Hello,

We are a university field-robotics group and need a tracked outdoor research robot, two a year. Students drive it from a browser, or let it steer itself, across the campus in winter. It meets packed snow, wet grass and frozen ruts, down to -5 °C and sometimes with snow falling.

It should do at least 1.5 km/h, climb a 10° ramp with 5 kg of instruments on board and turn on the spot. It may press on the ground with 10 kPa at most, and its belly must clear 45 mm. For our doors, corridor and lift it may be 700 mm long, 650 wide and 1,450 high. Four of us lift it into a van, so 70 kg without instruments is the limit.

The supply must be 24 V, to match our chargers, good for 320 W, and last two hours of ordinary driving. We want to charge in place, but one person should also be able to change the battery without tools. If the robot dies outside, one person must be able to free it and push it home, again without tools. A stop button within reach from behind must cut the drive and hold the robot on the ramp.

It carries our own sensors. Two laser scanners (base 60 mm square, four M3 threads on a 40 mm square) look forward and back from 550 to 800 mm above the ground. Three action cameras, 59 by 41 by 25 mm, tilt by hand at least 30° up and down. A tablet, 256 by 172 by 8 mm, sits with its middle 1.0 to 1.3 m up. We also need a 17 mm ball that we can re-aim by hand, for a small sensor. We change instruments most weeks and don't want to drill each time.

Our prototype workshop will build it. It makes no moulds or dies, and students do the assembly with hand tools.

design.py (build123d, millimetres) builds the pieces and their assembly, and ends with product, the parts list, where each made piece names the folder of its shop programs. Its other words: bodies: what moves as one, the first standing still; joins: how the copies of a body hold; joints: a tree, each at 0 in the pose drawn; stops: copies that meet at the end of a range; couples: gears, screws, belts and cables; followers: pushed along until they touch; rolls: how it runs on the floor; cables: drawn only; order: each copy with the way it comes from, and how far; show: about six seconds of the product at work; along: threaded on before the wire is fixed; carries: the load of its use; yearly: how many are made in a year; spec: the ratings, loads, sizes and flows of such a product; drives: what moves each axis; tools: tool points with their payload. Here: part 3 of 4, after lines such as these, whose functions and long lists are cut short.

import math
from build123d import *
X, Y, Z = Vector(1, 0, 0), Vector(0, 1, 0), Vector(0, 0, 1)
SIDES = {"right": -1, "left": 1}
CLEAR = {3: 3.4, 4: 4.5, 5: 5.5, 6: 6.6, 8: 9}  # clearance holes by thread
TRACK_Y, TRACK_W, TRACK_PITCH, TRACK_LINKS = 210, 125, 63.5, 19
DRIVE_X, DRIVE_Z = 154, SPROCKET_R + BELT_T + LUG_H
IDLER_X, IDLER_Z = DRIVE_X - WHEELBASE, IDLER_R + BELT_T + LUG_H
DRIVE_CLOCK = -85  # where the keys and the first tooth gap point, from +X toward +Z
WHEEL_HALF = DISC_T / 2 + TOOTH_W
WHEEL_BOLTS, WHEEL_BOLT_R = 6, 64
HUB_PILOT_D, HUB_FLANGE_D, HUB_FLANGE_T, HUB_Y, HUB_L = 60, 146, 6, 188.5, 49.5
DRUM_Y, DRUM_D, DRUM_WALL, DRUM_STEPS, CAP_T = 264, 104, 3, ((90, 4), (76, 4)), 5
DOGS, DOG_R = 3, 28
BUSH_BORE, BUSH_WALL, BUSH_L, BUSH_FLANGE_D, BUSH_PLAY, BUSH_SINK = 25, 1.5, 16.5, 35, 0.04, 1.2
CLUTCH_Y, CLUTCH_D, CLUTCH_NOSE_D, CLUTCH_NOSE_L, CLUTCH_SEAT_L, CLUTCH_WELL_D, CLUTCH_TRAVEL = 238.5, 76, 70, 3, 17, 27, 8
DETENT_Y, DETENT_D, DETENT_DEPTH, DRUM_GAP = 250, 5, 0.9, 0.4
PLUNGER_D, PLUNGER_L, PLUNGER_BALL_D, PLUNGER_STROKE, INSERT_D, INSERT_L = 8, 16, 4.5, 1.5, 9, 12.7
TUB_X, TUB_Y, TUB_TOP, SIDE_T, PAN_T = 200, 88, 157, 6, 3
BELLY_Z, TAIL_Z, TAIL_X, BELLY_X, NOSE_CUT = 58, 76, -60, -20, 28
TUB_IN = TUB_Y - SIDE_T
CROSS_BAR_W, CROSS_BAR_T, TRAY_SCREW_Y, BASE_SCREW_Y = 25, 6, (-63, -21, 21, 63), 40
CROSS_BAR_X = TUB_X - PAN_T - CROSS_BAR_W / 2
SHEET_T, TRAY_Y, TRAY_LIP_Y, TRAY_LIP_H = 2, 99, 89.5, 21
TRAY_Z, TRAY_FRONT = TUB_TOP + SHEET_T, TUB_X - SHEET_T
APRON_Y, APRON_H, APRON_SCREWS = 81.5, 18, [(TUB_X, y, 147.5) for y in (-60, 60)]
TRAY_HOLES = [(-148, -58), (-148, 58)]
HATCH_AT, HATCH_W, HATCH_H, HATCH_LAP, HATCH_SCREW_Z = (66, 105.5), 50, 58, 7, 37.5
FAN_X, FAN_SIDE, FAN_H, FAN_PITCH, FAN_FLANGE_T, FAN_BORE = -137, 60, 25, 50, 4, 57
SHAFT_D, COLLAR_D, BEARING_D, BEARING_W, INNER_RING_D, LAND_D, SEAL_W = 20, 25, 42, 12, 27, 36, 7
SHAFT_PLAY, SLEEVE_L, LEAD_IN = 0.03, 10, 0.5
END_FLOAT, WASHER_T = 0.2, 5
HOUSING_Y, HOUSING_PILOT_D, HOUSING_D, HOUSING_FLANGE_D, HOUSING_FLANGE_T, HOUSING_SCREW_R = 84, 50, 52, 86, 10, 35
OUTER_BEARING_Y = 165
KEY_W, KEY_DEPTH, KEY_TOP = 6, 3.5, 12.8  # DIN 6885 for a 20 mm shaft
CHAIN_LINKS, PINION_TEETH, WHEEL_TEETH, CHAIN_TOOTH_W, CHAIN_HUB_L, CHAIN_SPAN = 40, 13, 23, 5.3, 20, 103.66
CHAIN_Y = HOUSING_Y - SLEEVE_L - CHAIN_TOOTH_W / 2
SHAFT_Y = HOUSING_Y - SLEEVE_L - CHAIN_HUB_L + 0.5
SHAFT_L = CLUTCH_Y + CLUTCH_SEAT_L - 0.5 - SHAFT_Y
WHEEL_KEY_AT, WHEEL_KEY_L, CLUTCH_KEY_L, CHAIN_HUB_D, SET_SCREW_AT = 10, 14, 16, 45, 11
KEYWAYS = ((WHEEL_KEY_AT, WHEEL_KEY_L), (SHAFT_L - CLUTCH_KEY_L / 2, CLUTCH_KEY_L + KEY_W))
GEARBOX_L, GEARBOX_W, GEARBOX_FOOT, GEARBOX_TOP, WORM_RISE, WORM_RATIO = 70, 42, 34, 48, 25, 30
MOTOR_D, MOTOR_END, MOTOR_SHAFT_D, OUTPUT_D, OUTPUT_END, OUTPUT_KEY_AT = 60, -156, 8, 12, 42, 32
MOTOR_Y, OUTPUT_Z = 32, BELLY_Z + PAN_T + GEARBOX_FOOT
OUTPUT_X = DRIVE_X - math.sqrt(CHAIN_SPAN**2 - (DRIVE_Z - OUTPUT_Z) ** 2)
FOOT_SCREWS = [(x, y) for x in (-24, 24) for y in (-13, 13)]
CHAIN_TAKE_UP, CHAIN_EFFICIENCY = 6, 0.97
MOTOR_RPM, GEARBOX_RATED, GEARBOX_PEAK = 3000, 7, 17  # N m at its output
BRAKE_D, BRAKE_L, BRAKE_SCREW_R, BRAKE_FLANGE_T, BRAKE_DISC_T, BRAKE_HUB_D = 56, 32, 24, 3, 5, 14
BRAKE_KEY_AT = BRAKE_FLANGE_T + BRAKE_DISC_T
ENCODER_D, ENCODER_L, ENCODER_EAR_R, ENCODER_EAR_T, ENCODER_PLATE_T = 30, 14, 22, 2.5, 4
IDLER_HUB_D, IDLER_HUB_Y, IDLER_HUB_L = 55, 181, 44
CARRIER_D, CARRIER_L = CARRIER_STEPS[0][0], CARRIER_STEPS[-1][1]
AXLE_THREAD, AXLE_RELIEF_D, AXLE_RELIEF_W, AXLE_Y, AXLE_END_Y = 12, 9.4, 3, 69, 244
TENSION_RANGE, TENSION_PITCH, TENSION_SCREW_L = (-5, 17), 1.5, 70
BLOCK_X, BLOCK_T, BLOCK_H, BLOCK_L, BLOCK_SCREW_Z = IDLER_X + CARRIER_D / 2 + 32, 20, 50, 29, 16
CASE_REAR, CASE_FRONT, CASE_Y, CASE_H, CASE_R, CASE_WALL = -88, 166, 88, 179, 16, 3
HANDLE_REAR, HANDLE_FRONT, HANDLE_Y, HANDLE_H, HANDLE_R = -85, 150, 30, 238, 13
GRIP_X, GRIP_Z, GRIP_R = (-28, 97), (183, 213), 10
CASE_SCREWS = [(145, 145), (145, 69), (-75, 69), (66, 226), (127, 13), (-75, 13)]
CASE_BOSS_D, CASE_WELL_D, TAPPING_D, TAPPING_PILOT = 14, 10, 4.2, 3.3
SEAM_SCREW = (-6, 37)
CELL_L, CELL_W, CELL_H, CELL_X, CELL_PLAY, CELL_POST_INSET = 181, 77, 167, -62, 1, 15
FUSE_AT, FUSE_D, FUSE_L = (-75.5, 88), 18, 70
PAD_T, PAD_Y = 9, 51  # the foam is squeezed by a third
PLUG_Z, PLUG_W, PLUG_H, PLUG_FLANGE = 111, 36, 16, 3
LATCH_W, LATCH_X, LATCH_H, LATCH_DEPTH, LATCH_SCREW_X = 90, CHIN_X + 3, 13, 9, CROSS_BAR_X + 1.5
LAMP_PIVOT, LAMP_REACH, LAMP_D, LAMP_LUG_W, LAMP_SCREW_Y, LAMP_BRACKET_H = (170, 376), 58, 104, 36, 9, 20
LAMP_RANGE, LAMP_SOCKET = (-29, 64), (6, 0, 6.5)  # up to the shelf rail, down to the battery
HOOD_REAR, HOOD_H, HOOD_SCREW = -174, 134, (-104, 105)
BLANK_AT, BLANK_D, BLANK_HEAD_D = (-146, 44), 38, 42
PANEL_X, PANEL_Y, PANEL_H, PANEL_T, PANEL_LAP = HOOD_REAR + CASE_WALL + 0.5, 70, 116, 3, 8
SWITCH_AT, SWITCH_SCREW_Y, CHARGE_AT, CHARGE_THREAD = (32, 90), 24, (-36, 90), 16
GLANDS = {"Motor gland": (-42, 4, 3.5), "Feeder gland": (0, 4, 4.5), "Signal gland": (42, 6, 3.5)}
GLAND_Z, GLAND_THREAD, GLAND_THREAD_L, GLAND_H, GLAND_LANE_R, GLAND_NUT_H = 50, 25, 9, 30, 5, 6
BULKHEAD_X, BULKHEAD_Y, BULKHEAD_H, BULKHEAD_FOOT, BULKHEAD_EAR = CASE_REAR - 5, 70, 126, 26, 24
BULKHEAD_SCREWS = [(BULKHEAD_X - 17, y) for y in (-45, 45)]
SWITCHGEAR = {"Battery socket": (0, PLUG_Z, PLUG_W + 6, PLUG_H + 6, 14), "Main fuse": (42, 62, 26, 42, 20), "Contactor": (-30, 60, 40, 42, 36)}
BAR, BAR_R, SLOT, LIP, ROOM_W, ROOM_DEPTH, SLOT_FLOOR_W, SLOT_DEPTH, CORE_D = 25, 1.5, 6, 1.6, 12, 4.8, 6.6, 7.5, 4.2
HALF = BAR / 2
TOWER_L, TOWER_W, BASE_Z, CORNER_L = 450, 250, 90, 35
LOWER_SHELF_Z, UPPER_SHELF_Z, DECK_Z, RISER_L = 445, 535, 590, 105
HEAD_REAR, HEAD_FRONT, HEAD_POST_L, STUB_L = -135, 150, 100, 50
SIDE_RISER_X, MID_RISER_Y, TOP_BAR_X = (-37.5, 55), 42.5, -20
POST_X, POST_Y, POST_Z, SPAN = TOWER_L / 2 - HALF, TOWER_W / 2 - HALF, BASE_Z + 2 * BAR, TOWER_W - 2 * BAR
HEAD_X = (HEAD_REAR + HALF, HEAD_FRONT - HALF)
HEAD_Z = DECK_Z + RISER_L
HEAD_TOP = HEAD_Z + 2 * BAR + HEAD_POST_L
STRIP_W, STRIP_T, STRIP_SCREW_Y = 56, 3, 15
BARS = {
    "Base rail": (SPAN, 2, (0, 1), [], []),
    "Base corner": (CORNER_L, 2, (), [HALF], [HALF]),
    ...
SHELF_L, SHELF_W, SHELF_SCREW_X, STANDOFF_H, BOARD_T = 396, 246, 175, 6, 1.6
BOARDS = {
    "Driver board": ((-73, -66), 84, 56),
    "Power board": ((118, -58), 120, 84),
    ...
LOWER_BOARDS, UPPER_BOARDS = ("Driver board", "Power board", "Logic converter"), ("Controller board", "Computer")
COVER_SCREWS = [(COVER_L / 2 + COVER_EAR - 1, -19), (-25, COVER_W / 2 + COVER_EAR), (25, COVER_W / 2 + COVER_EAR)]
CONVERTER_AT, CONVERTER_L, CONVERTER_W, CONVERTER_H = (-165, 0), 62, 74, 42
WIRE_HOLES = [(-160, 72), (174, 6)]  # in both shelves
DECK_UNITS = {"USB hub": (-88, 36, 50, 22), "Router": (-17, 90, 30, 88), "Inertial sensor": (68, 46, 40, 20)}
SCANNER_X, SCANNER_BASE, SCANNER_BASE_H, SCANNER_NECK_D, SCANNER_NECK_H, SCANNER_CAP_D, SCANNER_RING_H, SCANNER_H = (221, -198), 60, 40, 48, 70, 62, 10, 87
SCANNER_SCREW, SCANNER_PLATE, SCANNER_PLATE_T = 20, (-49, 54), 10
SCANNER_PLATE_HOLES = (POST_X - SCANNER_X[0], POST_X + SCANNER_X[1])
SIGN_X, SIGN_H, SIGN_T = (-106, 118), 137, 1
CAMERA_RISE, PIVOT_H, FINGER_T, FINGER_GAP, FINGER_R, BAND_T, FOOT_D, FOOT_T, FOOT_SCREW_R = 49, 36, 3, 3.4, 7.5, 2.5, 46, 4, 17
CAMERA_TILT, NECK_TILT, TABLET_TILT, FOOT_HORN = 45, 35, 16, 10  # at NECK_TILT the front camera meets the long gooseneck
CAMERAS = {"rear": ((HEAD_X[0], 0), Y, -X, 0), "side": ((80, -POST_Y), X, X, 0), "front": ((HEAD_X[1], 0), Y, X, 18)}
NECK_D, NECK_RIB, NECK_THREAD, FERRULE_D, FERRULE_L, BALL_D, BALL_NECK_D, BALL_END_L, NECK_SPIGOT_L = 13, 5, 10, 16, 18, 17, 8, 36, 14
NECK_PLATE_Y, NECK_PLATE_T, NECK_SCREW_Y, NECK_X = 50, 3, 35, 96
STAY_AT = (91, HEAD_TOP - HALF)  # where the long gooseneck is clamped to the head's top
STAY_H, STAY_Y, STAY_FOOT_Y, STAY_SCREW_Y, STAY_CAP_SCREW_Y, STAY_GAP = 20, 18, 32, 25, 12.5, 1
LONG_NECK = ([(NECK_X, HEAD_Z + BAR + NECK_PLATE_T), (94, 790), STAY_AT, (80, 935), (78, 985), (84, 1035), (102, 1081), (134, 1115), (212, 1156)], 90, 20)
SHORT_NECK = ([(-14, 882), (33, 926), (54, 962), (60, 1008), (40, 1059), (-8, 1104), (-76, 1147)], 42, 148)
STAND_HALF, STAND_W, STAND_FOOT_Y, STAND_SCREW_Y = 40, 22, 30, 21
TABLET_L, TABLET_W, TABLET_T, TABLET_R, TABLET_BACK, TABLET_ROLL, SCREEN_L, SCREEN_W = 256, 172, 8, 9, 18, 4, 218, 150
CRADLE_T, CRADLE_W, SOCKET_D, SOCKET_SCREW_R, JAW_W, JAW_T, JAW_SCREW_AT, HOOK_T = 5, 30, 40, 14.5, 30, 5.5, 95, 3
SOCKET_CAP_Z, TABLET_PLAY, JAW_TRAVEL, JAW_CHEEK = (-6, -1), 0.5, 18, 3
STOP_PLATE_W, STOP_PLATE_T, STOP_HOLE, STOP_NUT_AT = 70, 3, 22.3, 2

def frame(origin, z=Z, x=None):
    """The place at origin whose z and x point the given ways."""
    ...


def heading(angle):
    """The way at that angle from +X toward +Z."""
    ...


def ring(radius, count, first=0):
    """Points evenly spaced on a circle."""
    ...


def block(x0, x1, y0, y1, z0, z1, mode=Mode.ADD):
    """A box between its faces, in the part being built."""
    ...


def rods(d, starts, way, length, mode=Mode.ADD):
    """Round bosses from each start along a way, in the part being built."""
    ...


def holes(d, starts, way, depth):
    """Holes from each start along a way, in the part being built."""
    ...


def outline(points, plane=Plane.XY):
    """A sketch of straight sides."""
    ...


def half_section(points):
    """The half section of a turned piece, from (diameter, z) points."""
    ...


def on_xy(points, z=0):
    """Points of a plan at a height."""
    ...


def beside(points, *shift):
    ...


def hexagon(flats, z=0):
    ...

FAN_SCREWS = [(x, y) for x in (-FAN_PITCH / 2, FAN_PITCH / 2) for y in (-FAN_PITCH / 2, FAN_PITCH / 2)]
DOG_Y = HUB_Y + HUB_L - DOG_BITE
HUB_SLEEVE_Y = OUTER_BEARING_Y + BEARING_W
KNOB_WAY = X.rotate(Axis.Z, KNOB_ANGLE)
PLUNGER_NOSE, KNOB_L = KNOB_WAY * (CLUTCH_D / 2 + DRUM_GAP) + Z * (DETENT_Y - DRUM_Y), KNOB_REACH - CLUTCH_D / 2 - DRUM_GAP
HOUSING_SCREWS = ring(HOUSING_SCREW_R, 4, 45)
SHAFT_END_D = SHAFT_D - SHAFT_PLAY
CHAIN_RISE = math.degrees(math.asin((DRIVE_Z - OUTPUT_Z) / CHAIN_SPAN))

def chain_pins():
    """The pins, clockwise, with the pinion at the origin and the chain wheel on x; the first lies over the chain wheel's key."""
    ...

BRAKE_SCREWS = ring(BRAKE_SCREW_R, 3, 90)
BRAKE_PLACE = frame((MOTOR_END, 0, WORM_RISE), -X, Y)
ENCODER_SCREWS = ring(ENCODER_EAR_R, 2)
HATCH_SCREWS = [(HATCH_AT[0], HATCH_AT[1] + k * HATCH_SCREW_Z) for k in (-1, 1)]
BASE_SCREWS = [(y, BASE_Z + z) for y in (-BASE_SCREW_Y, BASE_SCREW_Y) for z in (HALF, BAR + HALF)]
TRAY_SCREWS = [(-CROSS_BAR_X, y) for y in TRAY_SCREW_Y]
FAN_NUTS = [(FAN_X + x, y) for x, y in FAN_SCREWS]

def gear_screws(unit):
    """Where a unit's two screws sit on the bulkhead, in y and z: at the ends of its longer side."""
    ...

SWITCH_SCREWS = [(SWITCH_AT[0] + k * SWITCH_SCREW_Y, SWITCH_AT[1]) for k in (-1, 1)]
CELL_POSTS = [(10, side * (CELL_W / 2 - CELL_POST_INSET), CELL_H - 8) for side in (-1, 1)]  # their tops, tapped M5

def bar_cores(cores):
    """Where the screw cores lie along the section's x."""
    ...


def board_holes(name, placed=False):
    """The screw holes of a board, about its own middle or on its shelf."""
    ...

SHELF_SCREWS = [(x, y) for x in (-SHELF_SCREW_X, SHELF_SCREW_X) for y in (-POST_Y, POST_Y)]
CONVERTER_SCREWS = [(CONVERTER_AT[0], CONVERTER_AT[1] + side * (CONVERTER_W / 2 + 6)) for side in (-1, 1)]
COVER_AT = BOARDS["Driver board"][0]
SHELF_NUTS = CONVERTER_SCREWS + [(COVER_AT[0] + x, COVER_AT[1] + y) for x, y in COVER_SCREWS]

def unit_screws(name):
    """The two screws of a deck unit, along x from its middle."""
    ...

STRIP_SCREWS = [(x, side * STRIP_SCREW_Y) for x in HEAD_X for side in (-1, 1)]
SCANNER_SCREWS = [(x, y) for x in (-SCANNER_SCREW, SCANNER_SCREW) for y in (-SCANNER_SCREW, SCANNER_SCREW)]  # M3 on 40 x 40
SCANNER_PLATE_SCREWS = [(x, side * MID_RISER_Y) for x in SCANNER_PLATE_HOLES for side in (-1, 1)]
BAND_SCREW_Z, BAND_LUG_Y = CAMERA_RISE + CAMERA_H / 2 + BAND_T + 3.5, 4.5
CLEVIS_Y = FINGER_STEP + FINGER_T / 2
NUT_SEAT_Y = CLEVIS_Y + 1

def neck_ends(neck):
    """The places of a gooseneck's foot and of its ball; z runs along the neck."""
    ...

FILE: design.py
def neck_path(neck):
    """The middle line of the wound arm, from ferrule to ferrule, about its foot."""
    points, first, last = neck
    way = [Vector(x - points[0][0], 0, z - points[0][1]) for x, z in points]
    return Edge.make_spline([heading(first) * FERRULE_L, *way[1:-1], way[-1] - heading(last) * BALL_END_L], [heading(first), heading(last)])


def make_gooseneck(neck):
    """The wound arm, with its M10 x 1 foot; the origin is the foot's shoulder."""
    _, first, last = neck
    path = neck_path(neck)
    count = 2 * round(path.length / NECK_RIB)
    with BuildPart() as arm:
        add(Solid.make_loft([Wire.make_circle(NECK_D / 2 - 0.7 * (k % 2), Plane(path @ (k / count), Y, path % (k / count))) for k in range(count + 1)], ruled=True))
        rods(FERRULE_D, [(0, 0, 0)], heading(first), FERRULE_L)
        rods(NECK_THREAD, [(0, 0, 0)], -heading(first), 10)
        rods(NECK_THREAD, [path @ 1], heading(last), NECK_SPIGOT_L)  # crimped in the ball's ferrule
    return arm.part


def make_ball_end():
    with BuildPart() as end:
        Sphere(BALL_D / 2)
        revolve(half_section([(0, 0), (BALL_NECK_D, 0), (BALL_NECK_D, -14), (FERRULE_D - 2, -17), (FERRULE_D - 2, -BALL_END_L), (0, -BALL_END_L)]), Axis.Z)
        holes(NECK_THREAD, [(0, 0, -BALL_END_L)], Z, NECK_SPIGOT_L)
    return end.part


NECK_SCREWS = [(x, side * NECK_SCREW_Y) for x in (SIDE_RISER_X[1], HEAD_X[1]) for side in (-1, 1)]


def make_gooseneck_plate():
    with BuildPart() as plate:
        with BuildSketch():
            with Locations(((SIDE_RISER_X[1] + HEAD_X[1]) / 2, 0)):
                RectangleRounded(HEAD_X[1] - SIDE_RISER_X[1] + BAR, 2 * NECK_PLATE_Y, 5)
        extrude(amount=NECK_PLATE_T)
        holes(CLEAR[5], on_xy(NECK_SCREWS), Z, NECK_PLATE_T)
        holes(NECK_THREAD + 0.2, [(NECK_X, 0, 0)], Z, NECK_PLATE_T)
    return plate.part


STAY_PLACE = Pos(STAY_AT[0], 0, STAY_AT[1])
STAY_WAY = neck_path(LONG_NECK).tangent_at(STAY_PLACE.position - neck_ends(LONG_NECK)[0].position)
STAY_REACH = HEAD_FRONT - BAR - STAY_AT[0]
STAY_CAP_SCREWS = [(-STAY_GAP / 2 - FOOT_T, side * STAY_CAP_SCREW_Y, 0) for side in (-1, 1)]


def make_gooseneck_stay():
    """A saddle behind the head's front top rail, which takes a quarter off the tablet's lever; the origin is in the neck"""
    with BuildPart() as stay:
        block(STAY_GAP / 2, STAY_REACH, -STAY_Y, STAY_Y, -STAY_H / 2, STAY_H / 2)
        block(STAY_REACH - FOOT_T, STAY_REACH, -STAY_FOOT_Y, STAY_FOOT_Y, -STAY_H / 2, STAY_H / 2)
        holes(NECK_D + 0.05, [-STAY_WAY * STAY_H], STAY_WAY, 2 * STAY_H)
        holes(TAPPING_PILOT, STAY_CAP_SCREWS, X, 19)
        holes(CLEAR[5], [(STAY_REACH, side * STAY_SCREW_Y, 0) for side in (-1, 1)], -X, FOOT_T)
    return stay.part


def make_stay_cap():
    """Squeezes the neck into the saddle"""
    with BuildPart() as cap:
        block(-STAY_GAP / 2 - FOOT_T, -STAY_GAP / 2, -STAY_Y, STAY_Y, -STAY_H / 2, STAY_H / 2)
        block(-NECK_D / 2 - FOOT_T, -STAY_GAP / 2, -8, 8, -STAY_H / 2, STAY_H / 2)
        fillet(cap.edges().filter_by(Axis.Z).group_by(Axis.X)[0], 4)
        holes(NECK_D + 0.05, [-STAY_WAY * STAY_H], STAY_WAY, 2 * STAY_H)
        holes(CLEAR[4], STAY_CAP_SCREWS, X, FOOT_T)
    return cap.part


STAND_TOP = Vector(SHORT_NECK[0][0][0] - TOP_BAR_X, 0, SHORT_NECK[0][0][1] - HEAD_TOP)
STAND_NUT_AT, THIN_NUT_H = 3.5, 5


def make_gooseneck_stand():
    """The triangular stand of the short gooseneck, on the head's middle bar."""
    rear, front = (STAND_TOP + heading(SHORT_NECK[1] + turn) * STAND_W / 2 for turn in (90, -90))
    with BuildPart() as stand:
        extrude(outline([(-STAND_HALF, 0), (STAND_HALF, 0), (STAND_HALF, 3), (22, 12), (front.X, front.Z), (rear.X, rear.Z), (-14, 36), (-STAND_HALF, 3)], Plane.XZ), STAND_W / 2, both=True)
        block(-HALF, HALF, -STAND_FOOT_Y, STAND_FOOT_Y, 0, FOOT_T)
        holes(CLEAR[5], [(0, -STAND_SCREW_Y, 0), (0, STAND_SCREW_Y, 0)], Z, FOOT_T)
        holes(NECK_THREAD + 0.4, [STAND_TOP], -heading(SHORT_NECK[1]), 12)
        with BuildSketch(Plane(STAND_TOP, Y, -heading(SHORT_NECK[1])).offset(STAND_NUT_AT)):  # pocket of the gooseneck's nut
            RegularPolygon(8.1, 6, major_radius=False)
            Rectangle(STAND_W, 16.2, align=(Align.MIN, Align.CENTER))
        extrude(amount=THIN_NUT_H + 0.3, mode=Mode.SUBTRACT)
    return stand.part


def tablet_outline(z, grown=0):
    with BuildSketch(Plane.XY.offset(z)) as sketch:
        RectangleRounded(TABLET_W + 2 * grown, TABLET_L + 2 * grown, TABLET_R + grown)
    return sketch.sketch


def make_tablet():
    """Like its cradle it is drawn about the ball, y up the screen and z toward the viewer."""
    front = TABLET_BACK + TABLET_T
    with BuildPart() as tablet:
        extrude(tablet_outline(TABLET_BACK), TABLET_T)
        chamfer(tablet.faces().sort_by(Axis.Z)[-1].edges(), 0.6)
        block(-SCREEN_W / 2 - 1.1, SCREEN_W / 2 + 1.1, -SCREEN_L / 2 - 1.1, SCREEN_L / 2 + 1.1, front - 1, front, Mode.SUBTRACT)
        holes(6, [(0, 9 - TABLET_L / 2, front)], -Z, 1)  # camera
    return tablet.part


def make_tablet_screen():
    with BuildPart() as screen:
        block(-SCREEN_W / 2, SCREEN_W / 2, -SCREEN_L / 2, SCREEN_L / 2, TABLET_BACK + TABLET_T - 1, TABLET_BACK + TABLET_T - 0.2)
    return screen.part


SOCKET_SCREWS = ring(SOCKET_SCREW_R, 3, 90)
CRADLE_Z = TABLET_BACK - CRADLE_T


def make_tablet_cradle():
    """A Y whose two cups take the tablet's lower corners, with the ball's seat behind its middle"""
    x, y, cup = TABLET_W / 2 + HOOK_T, TABLET_L / 2 + HOOK_T, 17
    half = [(0, -45), (x - cup, -y), (x, -y), (x, cup - y), (CRADLE_W / 2, -10), (CRADLE_W / 2, JAW_SCREW_AT + 20)]
    with BuildPart() as cradle:
        extrude(outline(half + [(-u, v) for u, v in half[:0:-1]], Plane.XY.offset(CRADLE_Z)), CRADLE_T, dir=Z)
        for side in (-1, 1):
            block(side * x, side * (x - cup), -y, cup - y, TABLET_BACK, TABLET_BACK + TABLET_T + TABLET_PLAY + 2)
        extrude(tablet_outline(CRADLE_Z, HOOK_T), 20, mode=Mode.INTERSECT)
        with BuildSketch(Plane.XY.offset(TABLET_BACK)):
            RectangleRounded(TABLET_W + 2 * TABLET_PLAY, TABLET_L, TABLET_R)
        extrude(amount=TABLET_T + TABLET_PLAY, mode=Mode.SUBTRACT)
        extrude(tablet_outline(TABLET_BACK, -4), 20, mode=Mode.SUBTRACT)
        rods(SOCKET_D, [(0, 0, 1)], Z, CRADLE_Z)
        Sphere(BALL_D / 2, mode=Mode.SUBTRACT)
        holes(TAPPING_PILOT, on_xy(SOCKET_SCREWS), Z, 14)
        holes(CLEAR[4], [(0, JAW_SCREW_AT, CRADLE_Z)], Z, CRADLE_T)
        extrude(Pos(0, JAW_SCREW_AT) * hexagon(7.2, TABLET_BACK), -3.4, mode=Mode.SUBTRACT)
    return cradle.part


def make_socket_cap():
    """Squeezes the ball into its seat; the slot lets it onto the ball's neck"""
    low, high = SOCKET_CAP_Z
    with BuildPart() as cap:
        rods(SOCKET_D, [(0, 0, low)], Z, high - low)
        Sphere(BALL_D / 2, mode=Mode.SUBTRACT)
        block(-BALL_NECK_D / 2 - 0.3, BALL_NECK_D / 2 + 0.3, 0, -SOCKET_D, low, high, Mode.SUBTRACT)
        holes(CLEAR[4], on_xy(SOCKET_SCREWS, low), Z, high - low)
    return cap.part

def make_tablet_jaw():
    """Slides down over the tablet's top edge, its cheeks beside the cradle's spine, and is clamped by a thumb screw. It opens further than the cups are deep."""
    top, back, front, tail = TABLET_L / 2, CRADLE_Z - JAW_T, TABLET_BACK + TABLET_T + TABLET_PLAY, JAW_SCREW_AT - JAW_TRAVEL - 8
    section = [(tail, back), (top + HOOK_T + 2, back), (top + HOOK_T + 2, front - 4), (top + 1, front + 2), (top - 4, front + 2), (top - 4, front), (top, front), (top, CRADLE_Z), (tail, CRADLE_Z)]
    guide = CRADLE_W / 2 + 0.3
    with BuildPart() as jaw:
        extrude(outline(section, Plane.YZ), JAW_W / 2, both=True)
        block(-guide - JAW_CHEEK, guide + JAW_CHEEK, tail, JAW_SCREW_AT + 10, back, TABLET_BACK - 1)
        block(-guide, guide, tail, JAW_SCREW_AT + 10, CRADLE_Z, TABLET_BACK, Mode.SUBTRACT)
        with BuildSketch(Plane.XY.offset(back)):
            with Locations((0, JAW_SCREW_AT + 1 - JAW_TRAVEL / 2)):
                SlotOverall(JAW_TRAVEL + 4 + 2, CLEAR[4], rotation=90)
        extrude(amount=JAW_T, mode=Mode.SUBTRACT)
    return jaw.part


STOP_SCREW_Z = (HEAD_POST_L + BAR) / 2


def make_stop_plate():
    """Yellow ground of the stop button, on the back of the head"""
    with BuildPart() as plate:
        with BuildSketch():
            RectangleRounded(STOP_PLATE_W, HEAD_POST_L + 2 * BAR - 2, 5)
        extrude(amount=STOP_PLATE_T)
        holes(STOP_HOLE, [(0, 0, 0)], Z, STOP_PLATE_T)
        holes(CLEAR[5], [(0, -STOP_SCREW_Z, 0), (0, STOP_SCREW_Z, 0)], Z, STOP_PLATE_T)
    return plate.part


def make_stop_body():
    """Collar and threaded body of a 22 mm stop button; z = 0 is the panel's face"""
    with BuildPart() as body:
        rods(29.5, [(0, 0, 0)], Z, 11)
        fillet(body.edges().group_by(Axis.Z)[-1], 1.2)
        rods(22, [(0, 0, 0)], -Z, 13)
        holes(18.3, [(0, 0, 11)], -Z, 5.8)
    return body.part


def make_stop_head():
    with BuildPart() as head:
        rods(40, [(0, 0, 20)], Z, 19)
        fillet(head.edges().group_by(Axis.Z)[-1], 9.5)
        rods(18, [(0, 0, 10.2)], Z, 10)
    return head.part


def make_stop_nut():
    with BuildPart() as nut:
        rods(29, [(0, 0, -STOP_NUT_AT)], -Z, 6)
        holes(2.9, on_xy(ring(14.5, 12), -STOP_NUT_AT), -Z, 6)
        holes(22, [(0, 0, -STOP_NUT_AT)], -Z, 6)
    return nut.part


def make_stop_contacts():
    with BuildPart() as contacts:
        block(-15, 15, -15, 15, -13, -19)
        block(-10, 10, -19, 19, -19, -47)
    return contacts.part


# ---------------------------------------------------------------- Where the copies go, in the order of assembly

PLACES, BODIES, ORDER, JOINS, JOINTS, STOPS, FOLLOWERS, COUPLES, DRIVES = {}, {"chassis": []}, [], [], [], [], [], [], []


def copy(piece, place, body="chassis"):
    """Notes one more copy of a piece, and gives its name."""
    PLACES.setdefault(piece, []).append(place)
    name = f"{piece}-{len(PLACES[piece])}"
    BODIES.setdefault(body, []).append(name)
    return name


def copies(piece, shape):
    return [place * shape for place in PLACES[piece]]


def put(names, way=None, travel=40):
    """A step of the order: what goes in, and from which way."""
    step = {"put": [names] if isinstance(names, str) else list(names)}
    return step if way is None else {**step, "from": list(way), "travel": travel}


def put_along(names, *moves):
    """A step whose way in has several moves, given from its place outward."""
    return {**put(names), "path": [list(move) for move in moves]}


def seated(piece, spots, way, body="chassis"):
    """Screws, nuts or washers on the spots; their heads face the way."""
    return [copy(piece, frame(at, way), body) for at in spots]


def screws(piece, spots, way, body="chassis", travel=20):
    return put(seated(piece, spots, way, body), way, travel)


def aside(*steps):
    """Builds a group aside, and gives its name."""
    ORDER.append({"group": f"group {len(ORDER) + 1}", "steps": list(steps)})
    return "@" + ORDER[-1]["group"]


def fit(*steps):
    ORDER.extend(steps)


def hinge(name, on, at, axis, **more):
    JOINTS.append({"name": name, "type": "hinge", "on": on, "moves": name, "at": list(at), "axis": list(axis), **more})


def slide(name, on, at, axis, low, high, **more):
    JOINTS.append({"name": name, "type": "slide", "on": on, "moves": name, "at": list(at), "axis": list(axis), "range": [low, high], **more})


def spot(place, *point):
    """Where a point of a placed piece lies."""
    return (place * Pos(*point)).position


def way_of(place, way):
    return spot(place, *way) - place.position


def bar(name, start, way, x, nuts=()):
    """A bar with its slot nuts, each given by a spot on a face and the way that face looks, and the screws of its blind joints."""
    length, cores, tapped, *_ = BARS[name]
    place = frame(start, way, x)
    first = copy(name, place)
    steps = []
    for depth, at, face in sorted((((Vector(at) - Vector(start)).dot(way), Vector(at), face) for at, face in nuts), key=lambda nut: -nut[0]):
        steps.append(put(copy("Slot nut", frame(at - face * LIP, face, way)), -way, depth + 10))
    for end in tapped:
        out = way if end else -way
        steps.append(screws("Screw M5x12", [spot(place, u, 0, end * length) + out * LIP for u in bar_cores(cores)], out))
    return aside(put(first), *steps) if steps else first


def on_top(points, z):
    """Slot nuts under a bar's top face."""
    return [((x, y, z), Z) for x, y in points]


def clinched(piece, sheet, spots, way):
    """Self-clinching nuts or standoffs, pressed into a sheet from the side that looks the way."""
    names = seated(piece, spots, -way if piece == "Standoff" else way)
    JOINS.extend([name, sheet, "press"] for name in names)
    return put(names, way, 15)


def bearing(place, inner_body, outer_body):
    return [copy("Bearing inner ring", place, inner_body), copy("Bearing outer ring", place, outer_body)]


def fit_tub():
    pan = copy("Pan", Location())
    plates = [copy("Side plate", frame((0, y, 0), -Y, X)) for y in (-TUB_IN, TUB_Y)]
    ties = [copy("Cross bar", Pos(end * CROSS_BAR_X, 0, TUB_TOP - CROSS_BAR_T)) for end in (-1, 1)]
    JOINS.extend([plate, other, "weld"] for plate in plates for other in (pan, *ties))
    fit(put(pan), put(plates[0], -Y), put(plates[1], Y), put(ties, Z))
    for end in (-1, 1):
        rail = bar("Base rail", (end * POST_X, -SPAN / 2, BASE_Z + BAR), Y, Z, [((end * TUB_X, y, z), X * -end) for y, z in BASE_SCREWS])
        fit(put(rail, X * end), put_along(seated("Screw M5x8", [(end * (TUB_X - PAN_T), y, z) for y, z in BASE_SCREWS], X * -end), X * -end * 45, Z * 80))
    return plates


def fit_drive_shaft(name, side):
    """The shaft in its housing, and the chain wheel on its inner end."""
    out, body, key_way = Y * side, f"{name} drive", heading(DRIVE_CLOCK)

    def at(y, way=out, x=key_way):
        return frame((DRIVE_X, side * y, DRIVE_Z), way, x)

    housing, shaft = copy("Bearing housing", at(HOUSING_Y, x=X)), copy("Drive shaft", at(SHAFT_Y), body)
    inner, outer = bearing(at(HOUSING_Y), body, "chassis"), bearing(at(OUTER_BEARING_Y), body, "chassis")
    seal = copy("Shaft seal", at(OUTER_BEARING_Y + BEARING_W))
    JOINS.extend([[inner[1], housing, "press"], [outer[1], housing, "press"], [seal, housing, "press"], [inner[0], shaft, "press"], [outer[0], shaft, "press"]])
    unit = aside(
        put(housing), put(inner, -out), put(shaft, out, SHAFT_L), put(outer, out, 100), put(seal, out, 90),
        put(copy("Hub sleeve", at(HUB_SLEEVE_Y), body), out, 90), put(copy("Shaft sleeve", at(HOUSING_Y - SLEEVE_L), body), -out))
    key = copy("Key 6x14", at(SHAFT_Y) * frame((SHAFT_D / 2 - KEY_DEPTH, 0, WHEEL_KEY_AT), X, Z), body)
    wheel = copy("Chain wheel", at(CHAIN_Y, -out), body)
    fit(
        put(unit, out, 60),
        screws("Cap screw M6x16", [(DRIVE_X + x, side * (TUB_Y + HOUSING_FLANGE_T), DRIVE_Z + z) for x, z in HOUSING_SCREWS], out),
        put_along(key, key_way * 8, X * -30, Z * 80), put_along(wheel, out * -25, X * -30, Z * 100),
        screws("Set screw M6x10", [spot(at(CHAIN_Y, -out), -SHAFT_END_D / 2 - 10, 0, SET_SCREW_AT)], -key_way, body))
    hinge(body, "chassis", at(TRACK_Y).position, Y)
    return wheel


def fit_gearmotor(name, side, chain_wheel):
    """The gearmotor with its pinion, brake and encoder, and the chain."""
    out, output_body, rotor_body = Y * side, f"{name} output", f"{name} rotor"
    middle = Vector(OUTPUT_X, side * MOTOR_Y, OUTPUT_Z)
    pin = min(chain_pins(), key=lambda p: p.X)
    key_way, rear = heading(math.degrees(math.atan2(pin.Y, pin.X)) + CHAIN_RISE), Pos(middle) * BRAKE_PLACE
    output_place, pinion_place = frame(middle, out, key_way), frame((OUTPUT_X, side * CHAIN_Y, OUTPUT_Z), -out, key_way)
    case, rotor, output = copy("Gearmotor case", Pos(middle)), copy("Gearmotor rotor", rear, rotor_body), copy("Gearmotor output", output_place, output_body)
    pinion, encoder_place = copy("Chain pinion", pinion_place, output_body), rear * Pos(0, 0, BRAKE_L + ENCODER_PLATE_T)
    encoder_disc = copy("Encoder disc", encoder_place, rotor_body)
    JOINS.append([encoder_disc, rotor, "press"])
    unit = aside(
        put([case, rotor, output]),
        put(copy("Key 4x16", output_place * frame((OUTPUT_D / 2 - 2.5, 0, OUTPUT_KEY_AT), X, Z), output_body), key_way, 10), put(pinion, out),
        screws("Set screw M4x6", [spot(pinion_place, OUTPUT_D / 2 + 7.5, 0, SET_SCREW_AT)], key_way, output_body),
        put(copy("Key 2x8", rear * frame((0, MOTOR_SHAFT_D / 2 - 1.2, BRAKE_KEY_AT), Y, Z), rotor_body), way_of(rear, Y), 10),
        put([copy("Brake flange", rear), copy("Brake disc", rear * Pos(0, 0, BRAKE_FLANGE_T), rotor_body), copy("Brake", rear)], -X, 55),
        put(copy("Encoder plate", rear * Pos(0, 0, BRAKE_L)), -X),
        screws("Cap screw M3x45", [spot(encoder_place, *p) for p in BRAKE_SCREWS], -X, travel=50),
        put([encoder_disc, copy("Encoder", encoder_place)], -X),
        screws("Cap screw M3x6", [spot(encoder_place, *p, ENCODER_EAR_T) for p in ENCODER_SCREWS], -X))
    chain = copy("Chain", frame((OUTPUT_X, side * CHAIN_Y, OUTPUT_Z), -Y, heading(CHAIN_RISE)))
    feet = [(middle.X + x, middle.Y + y) for x, y in FOOT_SCREWS]
    fit(put(unit, Z, 110), screws("Washer M6", on_xy(feet, BELLY_Z), -Z), screws("Screw M6x14", on_xy(feet, BELLY_Z - 1.6), -Z),
        {"put": [chain], "in_place": "wound"})
    hinge(output_body, "chassis", middle, Y)
    hinge(rotor_body, "chassis", rear.position, X)
    COUPLES.append({"follows": output_body, "drive": f"{name} drive", "between": [pinion, chain_wheel], "belt": chain})
    COUPLES.append({"follows": rotor_body, "drive": output_body, "ratio": WORM_RATIO, "between": [rotor, output], "unit": True})
    stage = WHEEL_TEETH / PINION_TEETH
    rated, peak = (int(torque * stage * CHAIN_EFFICIENCY) for torque in (GEARBOX_RATED, GEARBOX_PEAK))
    DRIVES.append({"joint": f"{name} drive", "by": [case, rotor], "rated": rated, "peak": peak, "speed": int(6 * MOTOR_RPM / WORM_RATIO / stage), "brake": True})


def idler_place(side, y):
    return frame((IDLER_X, side * y, IDLER_Z), Y * side, X)


def fit_tensioner(name, side, side_plate):
    """The stub axle in its slot, and the screw that pushes it back."""
    out, body, screw_body = Y * side, f"{name} tensioner", f"{name} tension screw"
    axle, carrier = copy("Idler axle", idler_place(side, AXLE_Y), body), copy("Axle carrier", idler_place(side, TUB_Y), body)
    fit(put_along(copy("Axle slider", frame(idler_place(side, TUB_IN).position, -out, -Z), body), out * -15, X * 20, Z * 90), put(aside(put(axle), put(carrier, -out, 60)), out))
    tip = Vector(IDLER_X + CARRIER_D / 2, side * (TUB_Y + BLOCK_L / 2), IDLER_Z)
    screw, lock_nut = copy("Tension screw", frame(tip + X * TENSION_SCREW_L, X), screw_body), copy("Nut M10", frame((BLOCK_X + BLOCK_T / 2, tip.Y, tip.Z), X))
    holder = copy("Tension block", frame((BLOCK_X, side * TUB_Y, IDLER_Z), out, X))
    fit(put(aside(put(screw), put(lock_nut, -X, 60), put(holder, -X, 60)), out),
        screws("Cap screw M6x35", [(BLOCK_X, side * (TUB_Y + BLOCK_L), IDLER_Z + k * BLOCK_SCREW_Z) for k in (-1, 1)], out, travel=40))
    turns = [360 * end / TENSION_PITCH for end in TENSION_RANGE]
    JOINTS.append({"name": screw_body, "type": "screw", "on": "chassis", "moves": screw_body, "at": list(tip), "axis": list(X), "pitch": TENSION_PITCH, "range": turns,
                   "after": {body: TENSION_RANGE[0]}, "holds_by": [lock_nut, holder]})
    slide(body, "chassis", idler_place(side, TUB_Y).position, X, *TENSION_RANGE, after={screw_body: turns[1]}, holds_by=[carrier, side_plate])
    STOPS.extend({"joint": body, "at": end, "between": [axle, side_plate]} for end in TENSION_RANGE)


def fit_idler(name, side):
    """The wheel on its bearings."""
    out, body, wheel_body, hub_end = Y * side, f"{name} tensioner", f"{name} idler", IDLER_HUB_Y + IDLER_HUB_L

    def at(y):
        return idler_place(side, y)

    wheel = copy("Idler wheel", at(IDLER_HUB_Y), wheel_body)
    inner, outer = bearing(at(IDLER_HUB_Y), body, wheel_body), bearing(at(hub_end - BEARING_W), body, wheel_body)
    JOINS.extend([[inner[1], wheel, "press"], [outer[1], wheel, "press"]])
    unit = aside(put(wheel), put(inner, -out), put(copy("Idler spacer", at(IDLER_HUB_Y + BEARING_W), body), out), put(outer, out))
    fit(put(unit, out, 70), put(copy("Axle washer", at(hub_end), body), out, 25), put(copy("Lock nut M12", at(hub_end + WASHER_T), body), out, 25))
    hinge(wheel_body, body, at(TRACK_Y).position, Y)
    return wheel


def fit_track(name, side, idler):
    """The chain's cover, the drive wheel on its sleeve, the clutch, and the track round both wheels."""
    out, body, wheel_body, clutch, detent = Y * side, f"{name} drive", f"{name} wheel", f"{name} clutch", f"{name} detent"

    def at(y, way=out):
        return frame((DRIVE_X, side * y, DRIVE_Z), way, heading(DRIVE_CLOCK))

    def bolt_circle(y, radius, count):
        return [spot(at(y), *p) for p in ring(radius, count)]

    fit(put(copy("Chain cover", frame((HATCH_AT[0], side * TUB_Y, HATCH_AT[1]), out, X)), out), screws("Screw M4x8", [(x, side * (TUB_Y + SHEET_T), z) for x, z in HATCH_SCREWS], out))
    hub, sprocket = copy("Drive hub", at(HUB_Y), wheel_body), copy("Drive sprocket", at(TRACK_Y), wheel_body)
    bushes = [copy("Hub bush", place, wheel_body) for place in (at(HUB_Y, -out), at(HUB_Y + HUB_L - BUSH_SINK))]
    JOINS.extend([bush, hub, "press"] for bush in bushes)
    wheel = aside(
        put(hub), put(bushes[0], -out), put(bushes[1], out), put(sprocket, -out, 50),
        screws("Bolt M6x50", bolt_circle(TRACK_Y + WHEEL_HALF + HUB_FLANGE_T, WHEEL_BOLT_R, WHEEL_BOLTS), out, wheel_body, 55),
        screws("Washer M6", bolt_circle(TRACK_Y - WHEEL_HALF, WHEEL_BOLT_R, WHEEL_BOLTS), -out, wheel_body),
        screws("Lock nut M6", bolt_circle(TRACK_Y - WHEEL_HALF - 1.6, WHEEL_BOLT_R, WHEEL_BOLTS), -out, wheel_body))
    key = copy("Key 6x16", at(SHAFT_Y) * frame((SHAFT_D / 2 - KEY_DEPTH, 0, KEYWAYS[1][0]), X, Z), body)
    disc, seat = copy("Clutch disc", at(CLUTCH_Y), body), CLUTCH_Y + CLUTCH_SEAT_L
    pins = [copy("Clutch pin", at(DOG_Y) * Rot(0, 0, k * 360 / DOGS) * Pos(DOG_R, 0), clutch) for k in range(DOGS)]
    fit(put(wheel, out, 75), put(key, heading(DRIVE_CLOCK), 10), put(aside(put(disc), put(pins, -out)), out),
        put(copy("Shaft washer", at(seat), body), out), put(copy("Bolt M8x20", at(seat + WASHER_T), body), out))
    drum, nose, radial = copy("Hub drum", at(DRUM_Y), clutch), at(DRUM_Y) * frame(PLUNGER_NOSE, -KNOB_WAY, Z), way_of(at(DRUM_Y), KNOB_WAY)
    insert, pressed = copy("Insert M8", at(DRUM_Y) * frame(PLUNGER_NOSE + KNOB_WAY * KNOB_L, KNOB_WAY, Z), clutch), PLUNGER_STROKE - DRUM_GAP - DETENT_DEPTH
    JOINS.append([insert, drum, "press"])
    plunger, ball = copy("Ball plunger", nose, clutch), copy("Plunger ball", nose * Pos(0, 0, -pressed), detent)
    track = copy("Track", Pos(0, side * TRACK_Y))
    fit(put(aside(put(drum), put(insert, radial)), out), screws("Washer M6", bolt_circle(DRUM_Y + CAP_T, DOG_R, DOGS), out, clutch), screws("Screw M6x14", bolt_circle(DRUM_Y + CAP_T + 1.6, DOG_R, DOGS), out, clutch),
        put([plunger, ball], radial, 25),
        {"put": [track], "in_place": "wound"})  # it is endless, and is levered over the wheels with the idler slid forward
    slide(clutch, body, at(DRUM_Y).position, out, 0, CLUTCH_TRAVEL, holds_by=[ball, disc])
    slide(detent, clutch, nose.position, radial, -pressed, PLUNGER_STROKE - pressed)
    hinge(wheel_body, body, at(TRACK_Y).position, Y, after={clutch: CLUTCH_TRAVEL}, holds_by=[pins[0], hub])
    STOPS.extend([{"joint": clutch, "at": 0, "between": [drum, disc]}, {"joint": clutch, "at": CLUTCH_TRAVEL, "between": [pins[0], disc]}])
    FOLLOWERS.append({"joint": detent, "between": [ball, disc], "toward": -1})
    COUPLES.append({"follows": f"{name} idler", "drive": body, "between": [idler, sprocket], "belt": track})
    return [body, sprocket, track]


def fit_tray():
    """The tray with its fan, and the bulkhead with the switchgear."""
    level, back = Pos(0, 0, TRAY_Z), BULKHEAD_X - SHEET_T
    tray, bulkhead = copy("Battery tray", level), copy("Bulkhead", level)
    fan_screws = [put_along(seated("Screw M4x8", [(FAN_X + x, y, TRAY_Z + FAN_FLANGE_T)], Z), Z * 9, (x, y, 0)) for x, y in FAN_SCREWS]
    lid = aside(
        put(tray), clinched("Clinch nut M5", tray, on_xy(BULKHEAD_SCREWS, TUB_TOP), -Z), clinched("Clinch nut M4", tray, on_xy(FAN_NUTS, TUB_TOP), -Z),
        put(copy("Fan", Pos(FAN_X, 0, TRAY_Z)), Z), *fan_screws, screws("Grommet", on_xy(TRAY_HOLES, TRAY_Z), Z))
    fit(put(lid, Z), screws("Screw M4x8", beside(APRON_SCREWS, SHEET_T, 0, 0), X))
    nuts = [clinched("Clinch nut M5", bulkhead, [(HOOD_SCREW[0], side * (CASE_Y - CASE_WALL - SHEET_T), TRAY_Z + HOOD_SCREW[1])], Y * -side) for side in (-1, 1)]
    nuts.append(clinched("Clinch nut M4", bulkhead, [(BULKHEAD_X, y, TRAY_Z + z) for unit in SWITCHGEAR for y, z in gear_screws(unit)], X))
    fit(put(aside(put(bulkhead), *nuts), Z), screws("Screw M5x8", on_xy(BULKHEAD_SCREWS, TRAY_Z + SHEET_T), Z))
    for unit, (y, z, *_) in SWITCHGEAR.items():
        fit(put(copy(unit, frame((back, y, TRAY_Z + z), -X)), -X), screws("Screw M4x8", [(back - 3, u, TRAY_Z + v) for u, v in gear_screws(unit)], -X))


def on_panel(y, z, depth=0):
    """The place on the switch panel's outer face, or so deep behind it; z looks out."""
    return frame((PANEL_X + depth, y, TRAY_Z + z), -X)


def fit_rear_housing():
    """The switch panel and its fittings, which are wired while all lies open, and then the hood."""
    level = Pos(0, 0, TRAY_Z)
    fit(put(copy("Switch panel", level), Z), screws("Screw M5x10", on_xy(TRAY_SCREWS, TRAY_Z + PANEL_T), Z))
    for name, (y, *_) in GLANDS.items():
        fit(put(copy(name, on_panel(y, GLAND_Z)), -X), put_along(copy("Gland nut", on_panel(y, GLAND_Z, PANEL_T + GLAND_NUT_H)), X * 12, Z * 100))
    fit(put(copy("Charging socket", on_panel(*CHARGE_AT)), -X), put_along(copy("Charging socket nut", on_panel(*CHARGE_AT, PANEL_T + 3)), X * 18, Z * 60),
        put_along(copy("Main switch", on_panel(*SWITCH_AT, PANEL_T)), X * 26, Z * 70), screws("Screw M4x8", [(PANEL_X, y, TRAY_Z + z) for y, z in SWITCH_SCREWS], -X))
    hood = copy("Rear housing", level)
    plugs = [copy("Blanking plug", frame((BLANK_AT[0], side * CASE_Y, TRAY_Z + BLANK_AT[1]), Y * side)) for side in (-1, 1)]
    JOINS.extend([plug, hood, "snap"] for plug in plugs)
    fit(put(aside(put(hood), put(plugs[0], -Y), put(plugs[1], Y)), Z, HOOD_H),
        *[screws("Screw M5x8", [(HOOD_SCREW[0], side * (CASE_Y - 1), TRAY_Z + HOOD_SCREW[1])], Y * side) for side in (-1, 1)])


def fit_posts():
    """They go on before the wheels, which would cover their screws."""
    for end in (-1, 1):
        for side in (-1, 1):
            fit(put(bar("Base corner", (end * TOWER_L / 2, side * POST_Y, BASE_Z + BAR), X * -end, Z), X * end, 45))
            fit(put(bar("Post", (end * POST_X, side * POST_Y, POST_Z), Z, X), X * end))


def fit_shelf(shelf, top, boards, nuts=()):
    """Four rails that slide down the posts, the plate on them, and its boards."""
    z, face = top - HALF, top + SHEET_T
    for y in (-POST_Y, POST_Y):
        fit(put(bar("Shelf rail", (HALF - POST_X, y, z), X, Z, on_top([p for p in SHELF_SCREWS if p[1] == y], top)), Z, DECK_Z - z))
    for x in (-POST_X, POST_X):
        fit(put(bar("Cross rail", (x, -SPAN / 2, z), Y, Z), Z, DECK_Z - z))
    plate = copy(shelf, Pos(0, 0, top))
    steps = [put(plate), clinched("Standoff", plate, on_xy([p for name in boards for p in board_holes(name, True)], top), -Z)]
    if nuts:
        steps.append(clinched("Clinch nut M3", plate, on_xy(nuts, top), -Z))
    fit(put(aside(*steps, screws("Grommet", on_xy(WIRE_HOLES, face), Z)), Z, DECK_Z - top), screws("Screw M5x8", on_xy(SHELF_SCREWS, face), Z))
    for name in boards:
        fit(put(copy(name, Pos(*BOARDS[name][0], face + STANDOFF_H)), Z), screws("Screw M3x8", on_xy(board_holes(name, True), face + STANDOFF_H + BOARD_T), Z))


def fit_lower_shelf():
    face = LOWER_SHELF_Z + SHEET_T
    fit_shelf("Lower shelf", LOWER_SHELF_Z, LOWER_BOARDS, SHELF_NUTS)
    fit(put(copy("Sensor converter", Pos(*CONVERTER_AT, face)), Z), screws("Screw M3x8", on_xy(CONVERTER_SCREWS, face + 3), Z),
        put(copy("Driver cover", Pos(*COVER_AT, face)), Z, 50), screws("Screw M3x8", [(COVER_AT[0] + x, COVER_AT[1] + y, face + 3) for x, y in COVER_SCREWS], Z))


def fit_deck():
    """Two side ladders, with the head's posts on them, slide onto the posts, then two cross ladders between them, then the deck's end rails."""
    deck, floor = DECK_Z - HALF, HEAD_Z + HALF
    for y in (-POST_Y, POST_Y):
        top = aside(put(bar("Head bottom rail", (HEAD_REAR, y, floor), X, Z)), *[put(bar("Head post", (x, y, HEAD_Z + BAR), Z, X), X * math.copysign(1, x)) for x in HEAD_X])
        ladder = aside(
            put(bar("Deck rail", (-TOWER_L / 2, y, deck), X, Z)),
            *[put(bar("Riser", (x, y, DECK_Z), Z, X), -X, x + TOWER_L / 2 + 20) for x in SIDE_RISER_X[::-1]],
            put(top, X, HEAD_FRONT - HEAD_REAR))
        fit(put(ladder, X, TOWER_L + 10))
        if y < 0:
            x = SIDE_RISER_X[1]
            fit(put(bar("Cross rail", (x, -SPAN / 2, floor), Y, Z, on_top([p for p in NECK_SCREWS if p[0] == x], HEAD_Z + BAR)), X, HEAD_FRONT - x + 20))
    for end, x in zip((-1, 1), HEAD_X):
        nuts = on_top([p for p in NECK_SCREWS if p[0] == x], HEAD_Z + BAR) if end > 0 else [((HEAD_REAR, 0, floor), -X)]
        ladder = aside(
            put(bar("Carrier rail", (x, -SPAN / 2, deck), Y, Z, on_top([p for p in STRIP_SCREWS if p[0] == x], DECK_Z))),
            *[put(bar("Riser", (x, side * MID_RISER_Y, DECK_Z), Z, X), Y * side, 80) for side in (-1, 1)],
            put(bar("Carrier rail", (x, -SPAN / 2, floor), Y, Z, nuts), Y, SPAN))
        fit(put(ladder, X * end, TOWER_L / 2 - abs(x) + 20))
    pair = (-MID_RISER_Y, MID_RISER_Y)
    stubs = [put(bar("Scanner stub", (TOWER_L / 2, y, deck), X, Z, on_top([(SCANNER_X[0] + SCANNER_PLATE_HOLES[1], y)], DECK_Z)), Y * math.copysign(1, y), 80) for y in pair]
    front = aside(put(bar("Scanner rail", (POST_X, -SPAN / 2, deck), Y, X, on_top([(POST_X, y) for y in pair], DECK_Z))), *stubs)
    fit(put(front, X), put(bar("Cross rail", (-POST_X, -SPAN / 2, deck), Y, Z, on_top([(-POST_X, y) for y in pair], DECK_Z)), -X))


def fit_deck_units():
    """The strip with hub, router and inertial sensor, and a scanner at each end."""
    steps = [put(copy("Deck strip", Pos(0, 0, DECK_Z)))]
    for name, (x, *_) in DECK_UNITS.items():
        steps += [put(copy(name, Pos(x, 0, DECK_Z + STRIP_T)), Z), screws("Screw M3x8", [(x + u, v, DECK_Z) for u, v in unit_screws(name)], -Z)]
    fit(put_along(aside(*steps), Z * 3, X * (TOWER_L - HEAD_REAR)),
        *[put_along(seated("Screw M5x8", [(x, y, DECK_Z + STRIP_T) for x, y in STRIP_SCREWS if x * end > 0], Z), Z * 15, X * end * 130) for end in (-1, 1)])  # driven through the rails above
    for x, way, band, held in zip(SCANNER_X, (X, -X), ("Front scanner ring", "Rear scanner ring"), (SCANNER_PLATE_SCREWS, SCANNER_PLATE_SCREWS[2:])):
        place = frame((x, 0, DECK_Z), Z, way)
        head = place * Pos(0, 0, SCANNER_PLATE_T)
        unit = aside(
            put(copy("Scanner plate", place)), put([copy("Scanner", head), copy(band, head * Pos(0, 0, SCANNER_NECK_H))], Z),
            screws("Countersunk screw M3x16", [spot(place, *p) for p in SCANNER_SCREWS], -Z))
        fit(put(unit, way), screws("Screw M5x16", [spot(head, *p) for p in held], Z))


def foot_screws(camera):
    (x, y), along, *_ = CAMERAS[camera]
    return [(x + k * FOOT_SCREW_R * along.X, y + k * FOOT_SCREW_R * along.Y) for k in (-1, 1)]


STAND_SCREWS = [(TOP_BAR_X, side * STAND_SCREW_Y) for side in (-1, 1)]
STOP_PLACE = frame((HEAD_REAR, 0, (HEAD_Z + HEAD_TOP) / 2), -X)


def fit_long_gooseneck():
    """Its plate is screwed down while the head is still open above."""
    foot, end = neck_ends(LONG_NECK)
    floor = HEAD_Z + BAR
    neck, ball = copy("Long gooseneck", Pos(foot.position)), copy("Long gooseneck ball", end)
    JOINS.append([neck, ball, "crimp"])
    fit(put(copy("Gooseneck plate", Pos(0, 0, floor)), Z), screws("Screw M5x8", on_xy(NECK_SCREWS, floor + NECK_PLATE_T), Z),
        put([neck, ball], Z, 20), put_along(seated("Thin nut M10x1", [(NECK_X, 0, floor)], -Z), Z * -45, Y * 150))
    return neck, ball


def fit_head(neck):
    """The upper frame with the gooseneck's stay, the signs on its sides and the stop button on its back."""
    top, length = HEAD_TOP - HALF, HEAD_FRONT - HEAD_REAR
    for y in (-POST_Y, POST_Y):
        fit(put(bar("Head top rail", (HEAD_REAR, y, top), X, Z, on_top(foot_screws("side"), HEAD_TOP) if y < 0 else []), X, length + 10))
    seats = [(HEAD_FRONT - BAR, side * STAY_SCREW_Y, top) for side in (-1, 1)]
    front = bar("Cross rail", (HEAD_X[1], -SPAN / 2, top), Y, Z, on_top(foot_screws("front"), HEAD_TOP) + [(seat, -X) for seat in seats])
    stay, cap = copy("Gooseneck stay", STAY_PLACE), copy("Stay cap", STAY_PLACE)
    JOINS.append([cap, neck, "clamp"])
    fit(put(aside(put(front), put(stay, -X), screws("Screw M5x10", beside(seats, -FOOT_T, 0, 0), -X)), X),
        put(cap, -X), screws("Tapping screw", [spot(STAY_PLACE, *p) for p in STAY_CAP_SCREWS], -X))
    fit(put(bar("Cross rail", (TOP_BAR_X, -SPAN / 2, top), Y, Z, on_top(STAND_SCREWS, HEAD_TOP)), -X, TOP_BAR_X - HEAD_REAR + 20))
    fit(put(bar("Cross rail", (HEAD_X[0], -SPAN / 2, top), Y, Z, on_top(foot_screws("rear"), HEAD_TOP) + [((HEAD_REAR, 0, top), -X)]), -X))
    face = STOP_PLACE * Pos(0, 0, STOP_PLATE_T)
    body, head = copy("Stop button", face), copy("Stop button head", face, "stop button")
    unit = aside(put(copy("Stop plate", STOP_PLACE)), put([body, head], -X), put(copy("Stop button nut", face * Pos(0, 0, STOP_NUT_AT - STOP_PLATE_T)), X), put(copy("Stop contacts", face), X))
    fit(put(unit, -X, 60), screws("Screw M5x8", [spot(face, 0, k * STOP_SCREW_Z) for k in (-1, 1)], -X))
    slide("stop button", "chassis", face.position, X, 0, 5, holds_by=[head, body])
    for k, (side, x) in enumerate(zip((-1, 1), SIGN_X), 1):
        sign = copy("Sign", frame((x, side * TOWER_W / 2, HEAD_TOP - SIGN_H), Y * side, X * -side))
        JOINS.extend([sign, f"{rail}-{k}", "glue"] for rail in ("Head top rail", "Head bottom rail"))  # double-sided tape
        fit(put(sign, Y * side))

def fit_camera(name):
    (x, y), _, look, down = CAMERAS[name]
    body, pivot = f"{name} camera", frame((x, y, HEAD_TOP + PIVOT_H), Z, look)
    tilted, across = pivot * Rot(0, down, 0), way_of(pivot, Y)
    foot, band, camera = copy("Camera foot", pivot), copy("Camera frame", tilted, body), copy("Camera", tilted, body)
    JOINS.append([band, camera, "clamp"])
    unit = aside(
        put(band), put([camera, copy("Camera face", tilted, body)], way_of(tilted, X)),
        screws("Screw M3x12", [spot(tilted, 0, -BAND_LUG_Y, BAND_SCREW_Z)], -across, body), put(copy("Nut M3", tilted * frame((0, BAND_LUG_Y, BAND_SCREW_Z), Y, X), body), across, 20))
    fit(put(foot, Z), screws("Screw M5x10", on_xy(foot_screws(name), HEAD_TOP + FOOT_T), Z), put(unit, Z, 20),
        put(copy("Nut M5", pivot * frame((0, NUT_SEAT_Y, 0), Y, X)), across, 10), screws("Thumb screw", [spot(pivot, 0, -CLEVIS_Y, 0)], -across, travel=25))
    hinge(body, "chassis", pivot.position, across, range=[-(NECK_TILT if name == "front" else CAMERA_TILT) - down, CAMERA_TILT - down], holds_by=[foot, band])


def fit_short_gooseneck():
    foot, end = neck_ends(SHORT_NECK)
    arm = [copy("Short gooseneck", Pos(foot.position)), copy("Short gooseneck ball", end)]
    JOINS.append([*arm, "crimp"])
    nut = copy("Thin nut M10x1", foot * Pos(0, 0, -STAND_NUT_AT - THIN_NUT_H))
    fit(put(aside(put(copy("Gooseneck stand", Pos(TOP_BAR_X, 0, HEAD_TOP))), put(nut, Y), put(arm, heading(SHORT_NECK[1]))), -X, 10),
        screws("Screw M5x10", on_xy(STAND_SCREWS, HEAD_TOP + FOOT_T), Z))


def fit_tablet(ball):
    place = neck_ends(LONG_NECK)[1] * Rot(0, 0, TABLET_ROLL)
    up, front = way_of(place, Y), way_of(place, Z)
    cap, cradle = copy("Socket cap", place, "tablet"), copy("Tablet cradle", place, "tablet")
    tablet = [copy("Tablet", place, "tablet"), copy("Tablet screen", place, "tablet")]
    JOINS.append([*tablet, "glue"])
    jaw, screw = copy("Tablet jaw", place, "tablet jaw"), copy("Jaw screw", frame(spot(place, 0, JAW_SCREW_AT, CRADLE_Z - JAW_T), -front), "tablet")
    holder = aside(
        put(cradle), put(copy("Nut M4", place * frame((0, JAW_SCREW_AT, TABLET_BACK - 3.4)), "tablet"), front, 10),
        put(tablet, up), put(jaw, up, 70), put(screw, -front, 20))
    fit(put_along(cap, front * -7, up * 30), put(holder, front), screws("Tapping screw", [spot(place, *p, SOCKET_CAP_Z[0]) for p in SOCKET_SCREWS], -front, "tablet"))
    JOINTS.append({"name": "tablet", "type": "ball", "on": "chassis", "moves": "tablet", "at": list(place.position), "axis": list(front), "range": [-TABLET_TILT, TABLET_TILT], "holds_by": [cap, ball]})
    slide("tablet jaw", "tablet", place.position, up, 0, JAW_TRAVEL, holds_by=[screw, jaw])
    STOPS.extend([{"joint": "tablet jaw", "at": 0, "between": [jaw, tablet[0]]}, {"joint": "tablet jaw", "at": JAW_TRAVEL, "between": [jaw, screw]}])


def fit_battery():
    """The pack is built in its left shell, slides in between the front posts and is latched."""
    level, pivot = Pos(0, 0, TRAY_Z), Vector(LAMP_PIVOT[0], 0, LAMP_PIVOT[1])
    floor, ear = TRAY_Z + CASE_WALL, LAMP_LUG_W / 2 + SHEET_T
    blocks = [copy("Battery block", Pos(CELL_X, side * CELL_W / 2, floor)) for side in (1, -1)]
    posts = [(CELL_X + x, side * CELL_W / 2 + y, floor + z) for side in (-1, 1) for x, y, z in CELL_POSTS]
    cells = aside(put(blocks[0]), put(blocks[1], -Y), screws("Screw M5x8", posts, Z))
    bracket, lamp = copy("Lamp bracket", Pos(HANDLE_FRONT, 0, pivot.Z)), copy("Work lamp", Pos(pivot), "lamp")
    hinge("lamp", "chassis", pivot, Y, range=list(LAMP_RANGE), holds_by=[bracket, lamp])
    shells = []
    for name, side in (("Left battery shell", 1), ("Right battery shell", -1)):
        shell, pad = copy(name, level), copy("Battery pad", Pos(sum(GRIP_X) / 2, side * PAD_Y, TRAY_Z + CASE_H - CASE_WALL - PAD_T))
        JOINS.append([pad, shell, "glue"])
        shells.append(aside(put(shell), put_along(pad, Z * -20, Y * -side * 80)))
    pack = aside(
        put(shells[0]), put(cells, -Y, 100), put(copy("Battery plug", frame((CASE_REAR, 0, TRAY_Z + PLUG_Z), -X)), -Y),
        put(copy("Pack fuse", frame((FUSE_AT[0], 0, TRAY_Z + FUSE_AT[1]), Y)), -Y, FUSE_L), put(shells[1], -Y, 100),
        screws("Tapping screw", [(x, -5, TRAY_Z + z) for x, z in CASE_SCREWS], -Y, travel=105), screws("Tapping screw", [(CASE_FRONT, SEAM_SCREW[0], TRAY_Z + SEAM_SCREW[1])], X),
        put(bracket, X), screws("Tapping screw", [(HANDLE_FRONT + SHEET_T, k * LAMP_SCREW_Y, pivot.Z) for k in (-1, 1)], X, travel=50),
        put(lamp, X), screws("Bolt M6x50", [pivot - Y * ear], -Y, travel=55), screws("Lock nut M6", [pivot + Y * ear], Y))
    fit(put(pack, X, 360), put(copy("Battery latch", level), X),
        screws("Wave washer M6", [(LATCH_SCREW_X, 0, TRAY_Z + SHEET_T)], Z), screws("Latch screw", [(LATCH_SCREW_X, 0, TRAY_Z + SHEET_T + 0.5)], Z))


for (name, side), plate in zip(SIDES.items(), fit_tub()):
    fit_tensioner(name, side, plate)
chain_wheels = [fit_drive_shaft(name, side) for name, side in SIDES.items()]
for (name, side), chain_wheel in zip(SIDES.items(), chain_wheels):
    fit_gearmotor(name, side, chain_wheel)
fit_tray()
fit_rear_housing()
fit_posts()
ROAD_WHEELS = [fit_track(name, side, fit_idler(name, side)) for name, side in SIDES.items()]
fit_lower_shelf()
fit_shelf("Upper shelf", UPPER_SHELF_Z, UPPER_BOARDS)
fit_deck()
fit_deck_units()
long_neck, tablet_ball = fit_long_gooseneck()
fit_head(long_neck)
fit_short_gooseneck()
for name in CAMERAS:
    fit_camera(name)
fit_tablet(tablet_ball)
fit_battery()

# ---------------------------------------------------------------- Cables

RED, DARK_RED, BLACK, BLUE, ORANGE, YELLOW, GREY = "#b81830", "#701420", "#141414", "#3858a8", "#d86428", "#d8b848", "#9a9ca2"
PORT_RISE, POLE_PITCH, PLUG_DEPTH, USB_RISE = 4, 5, 4, 2
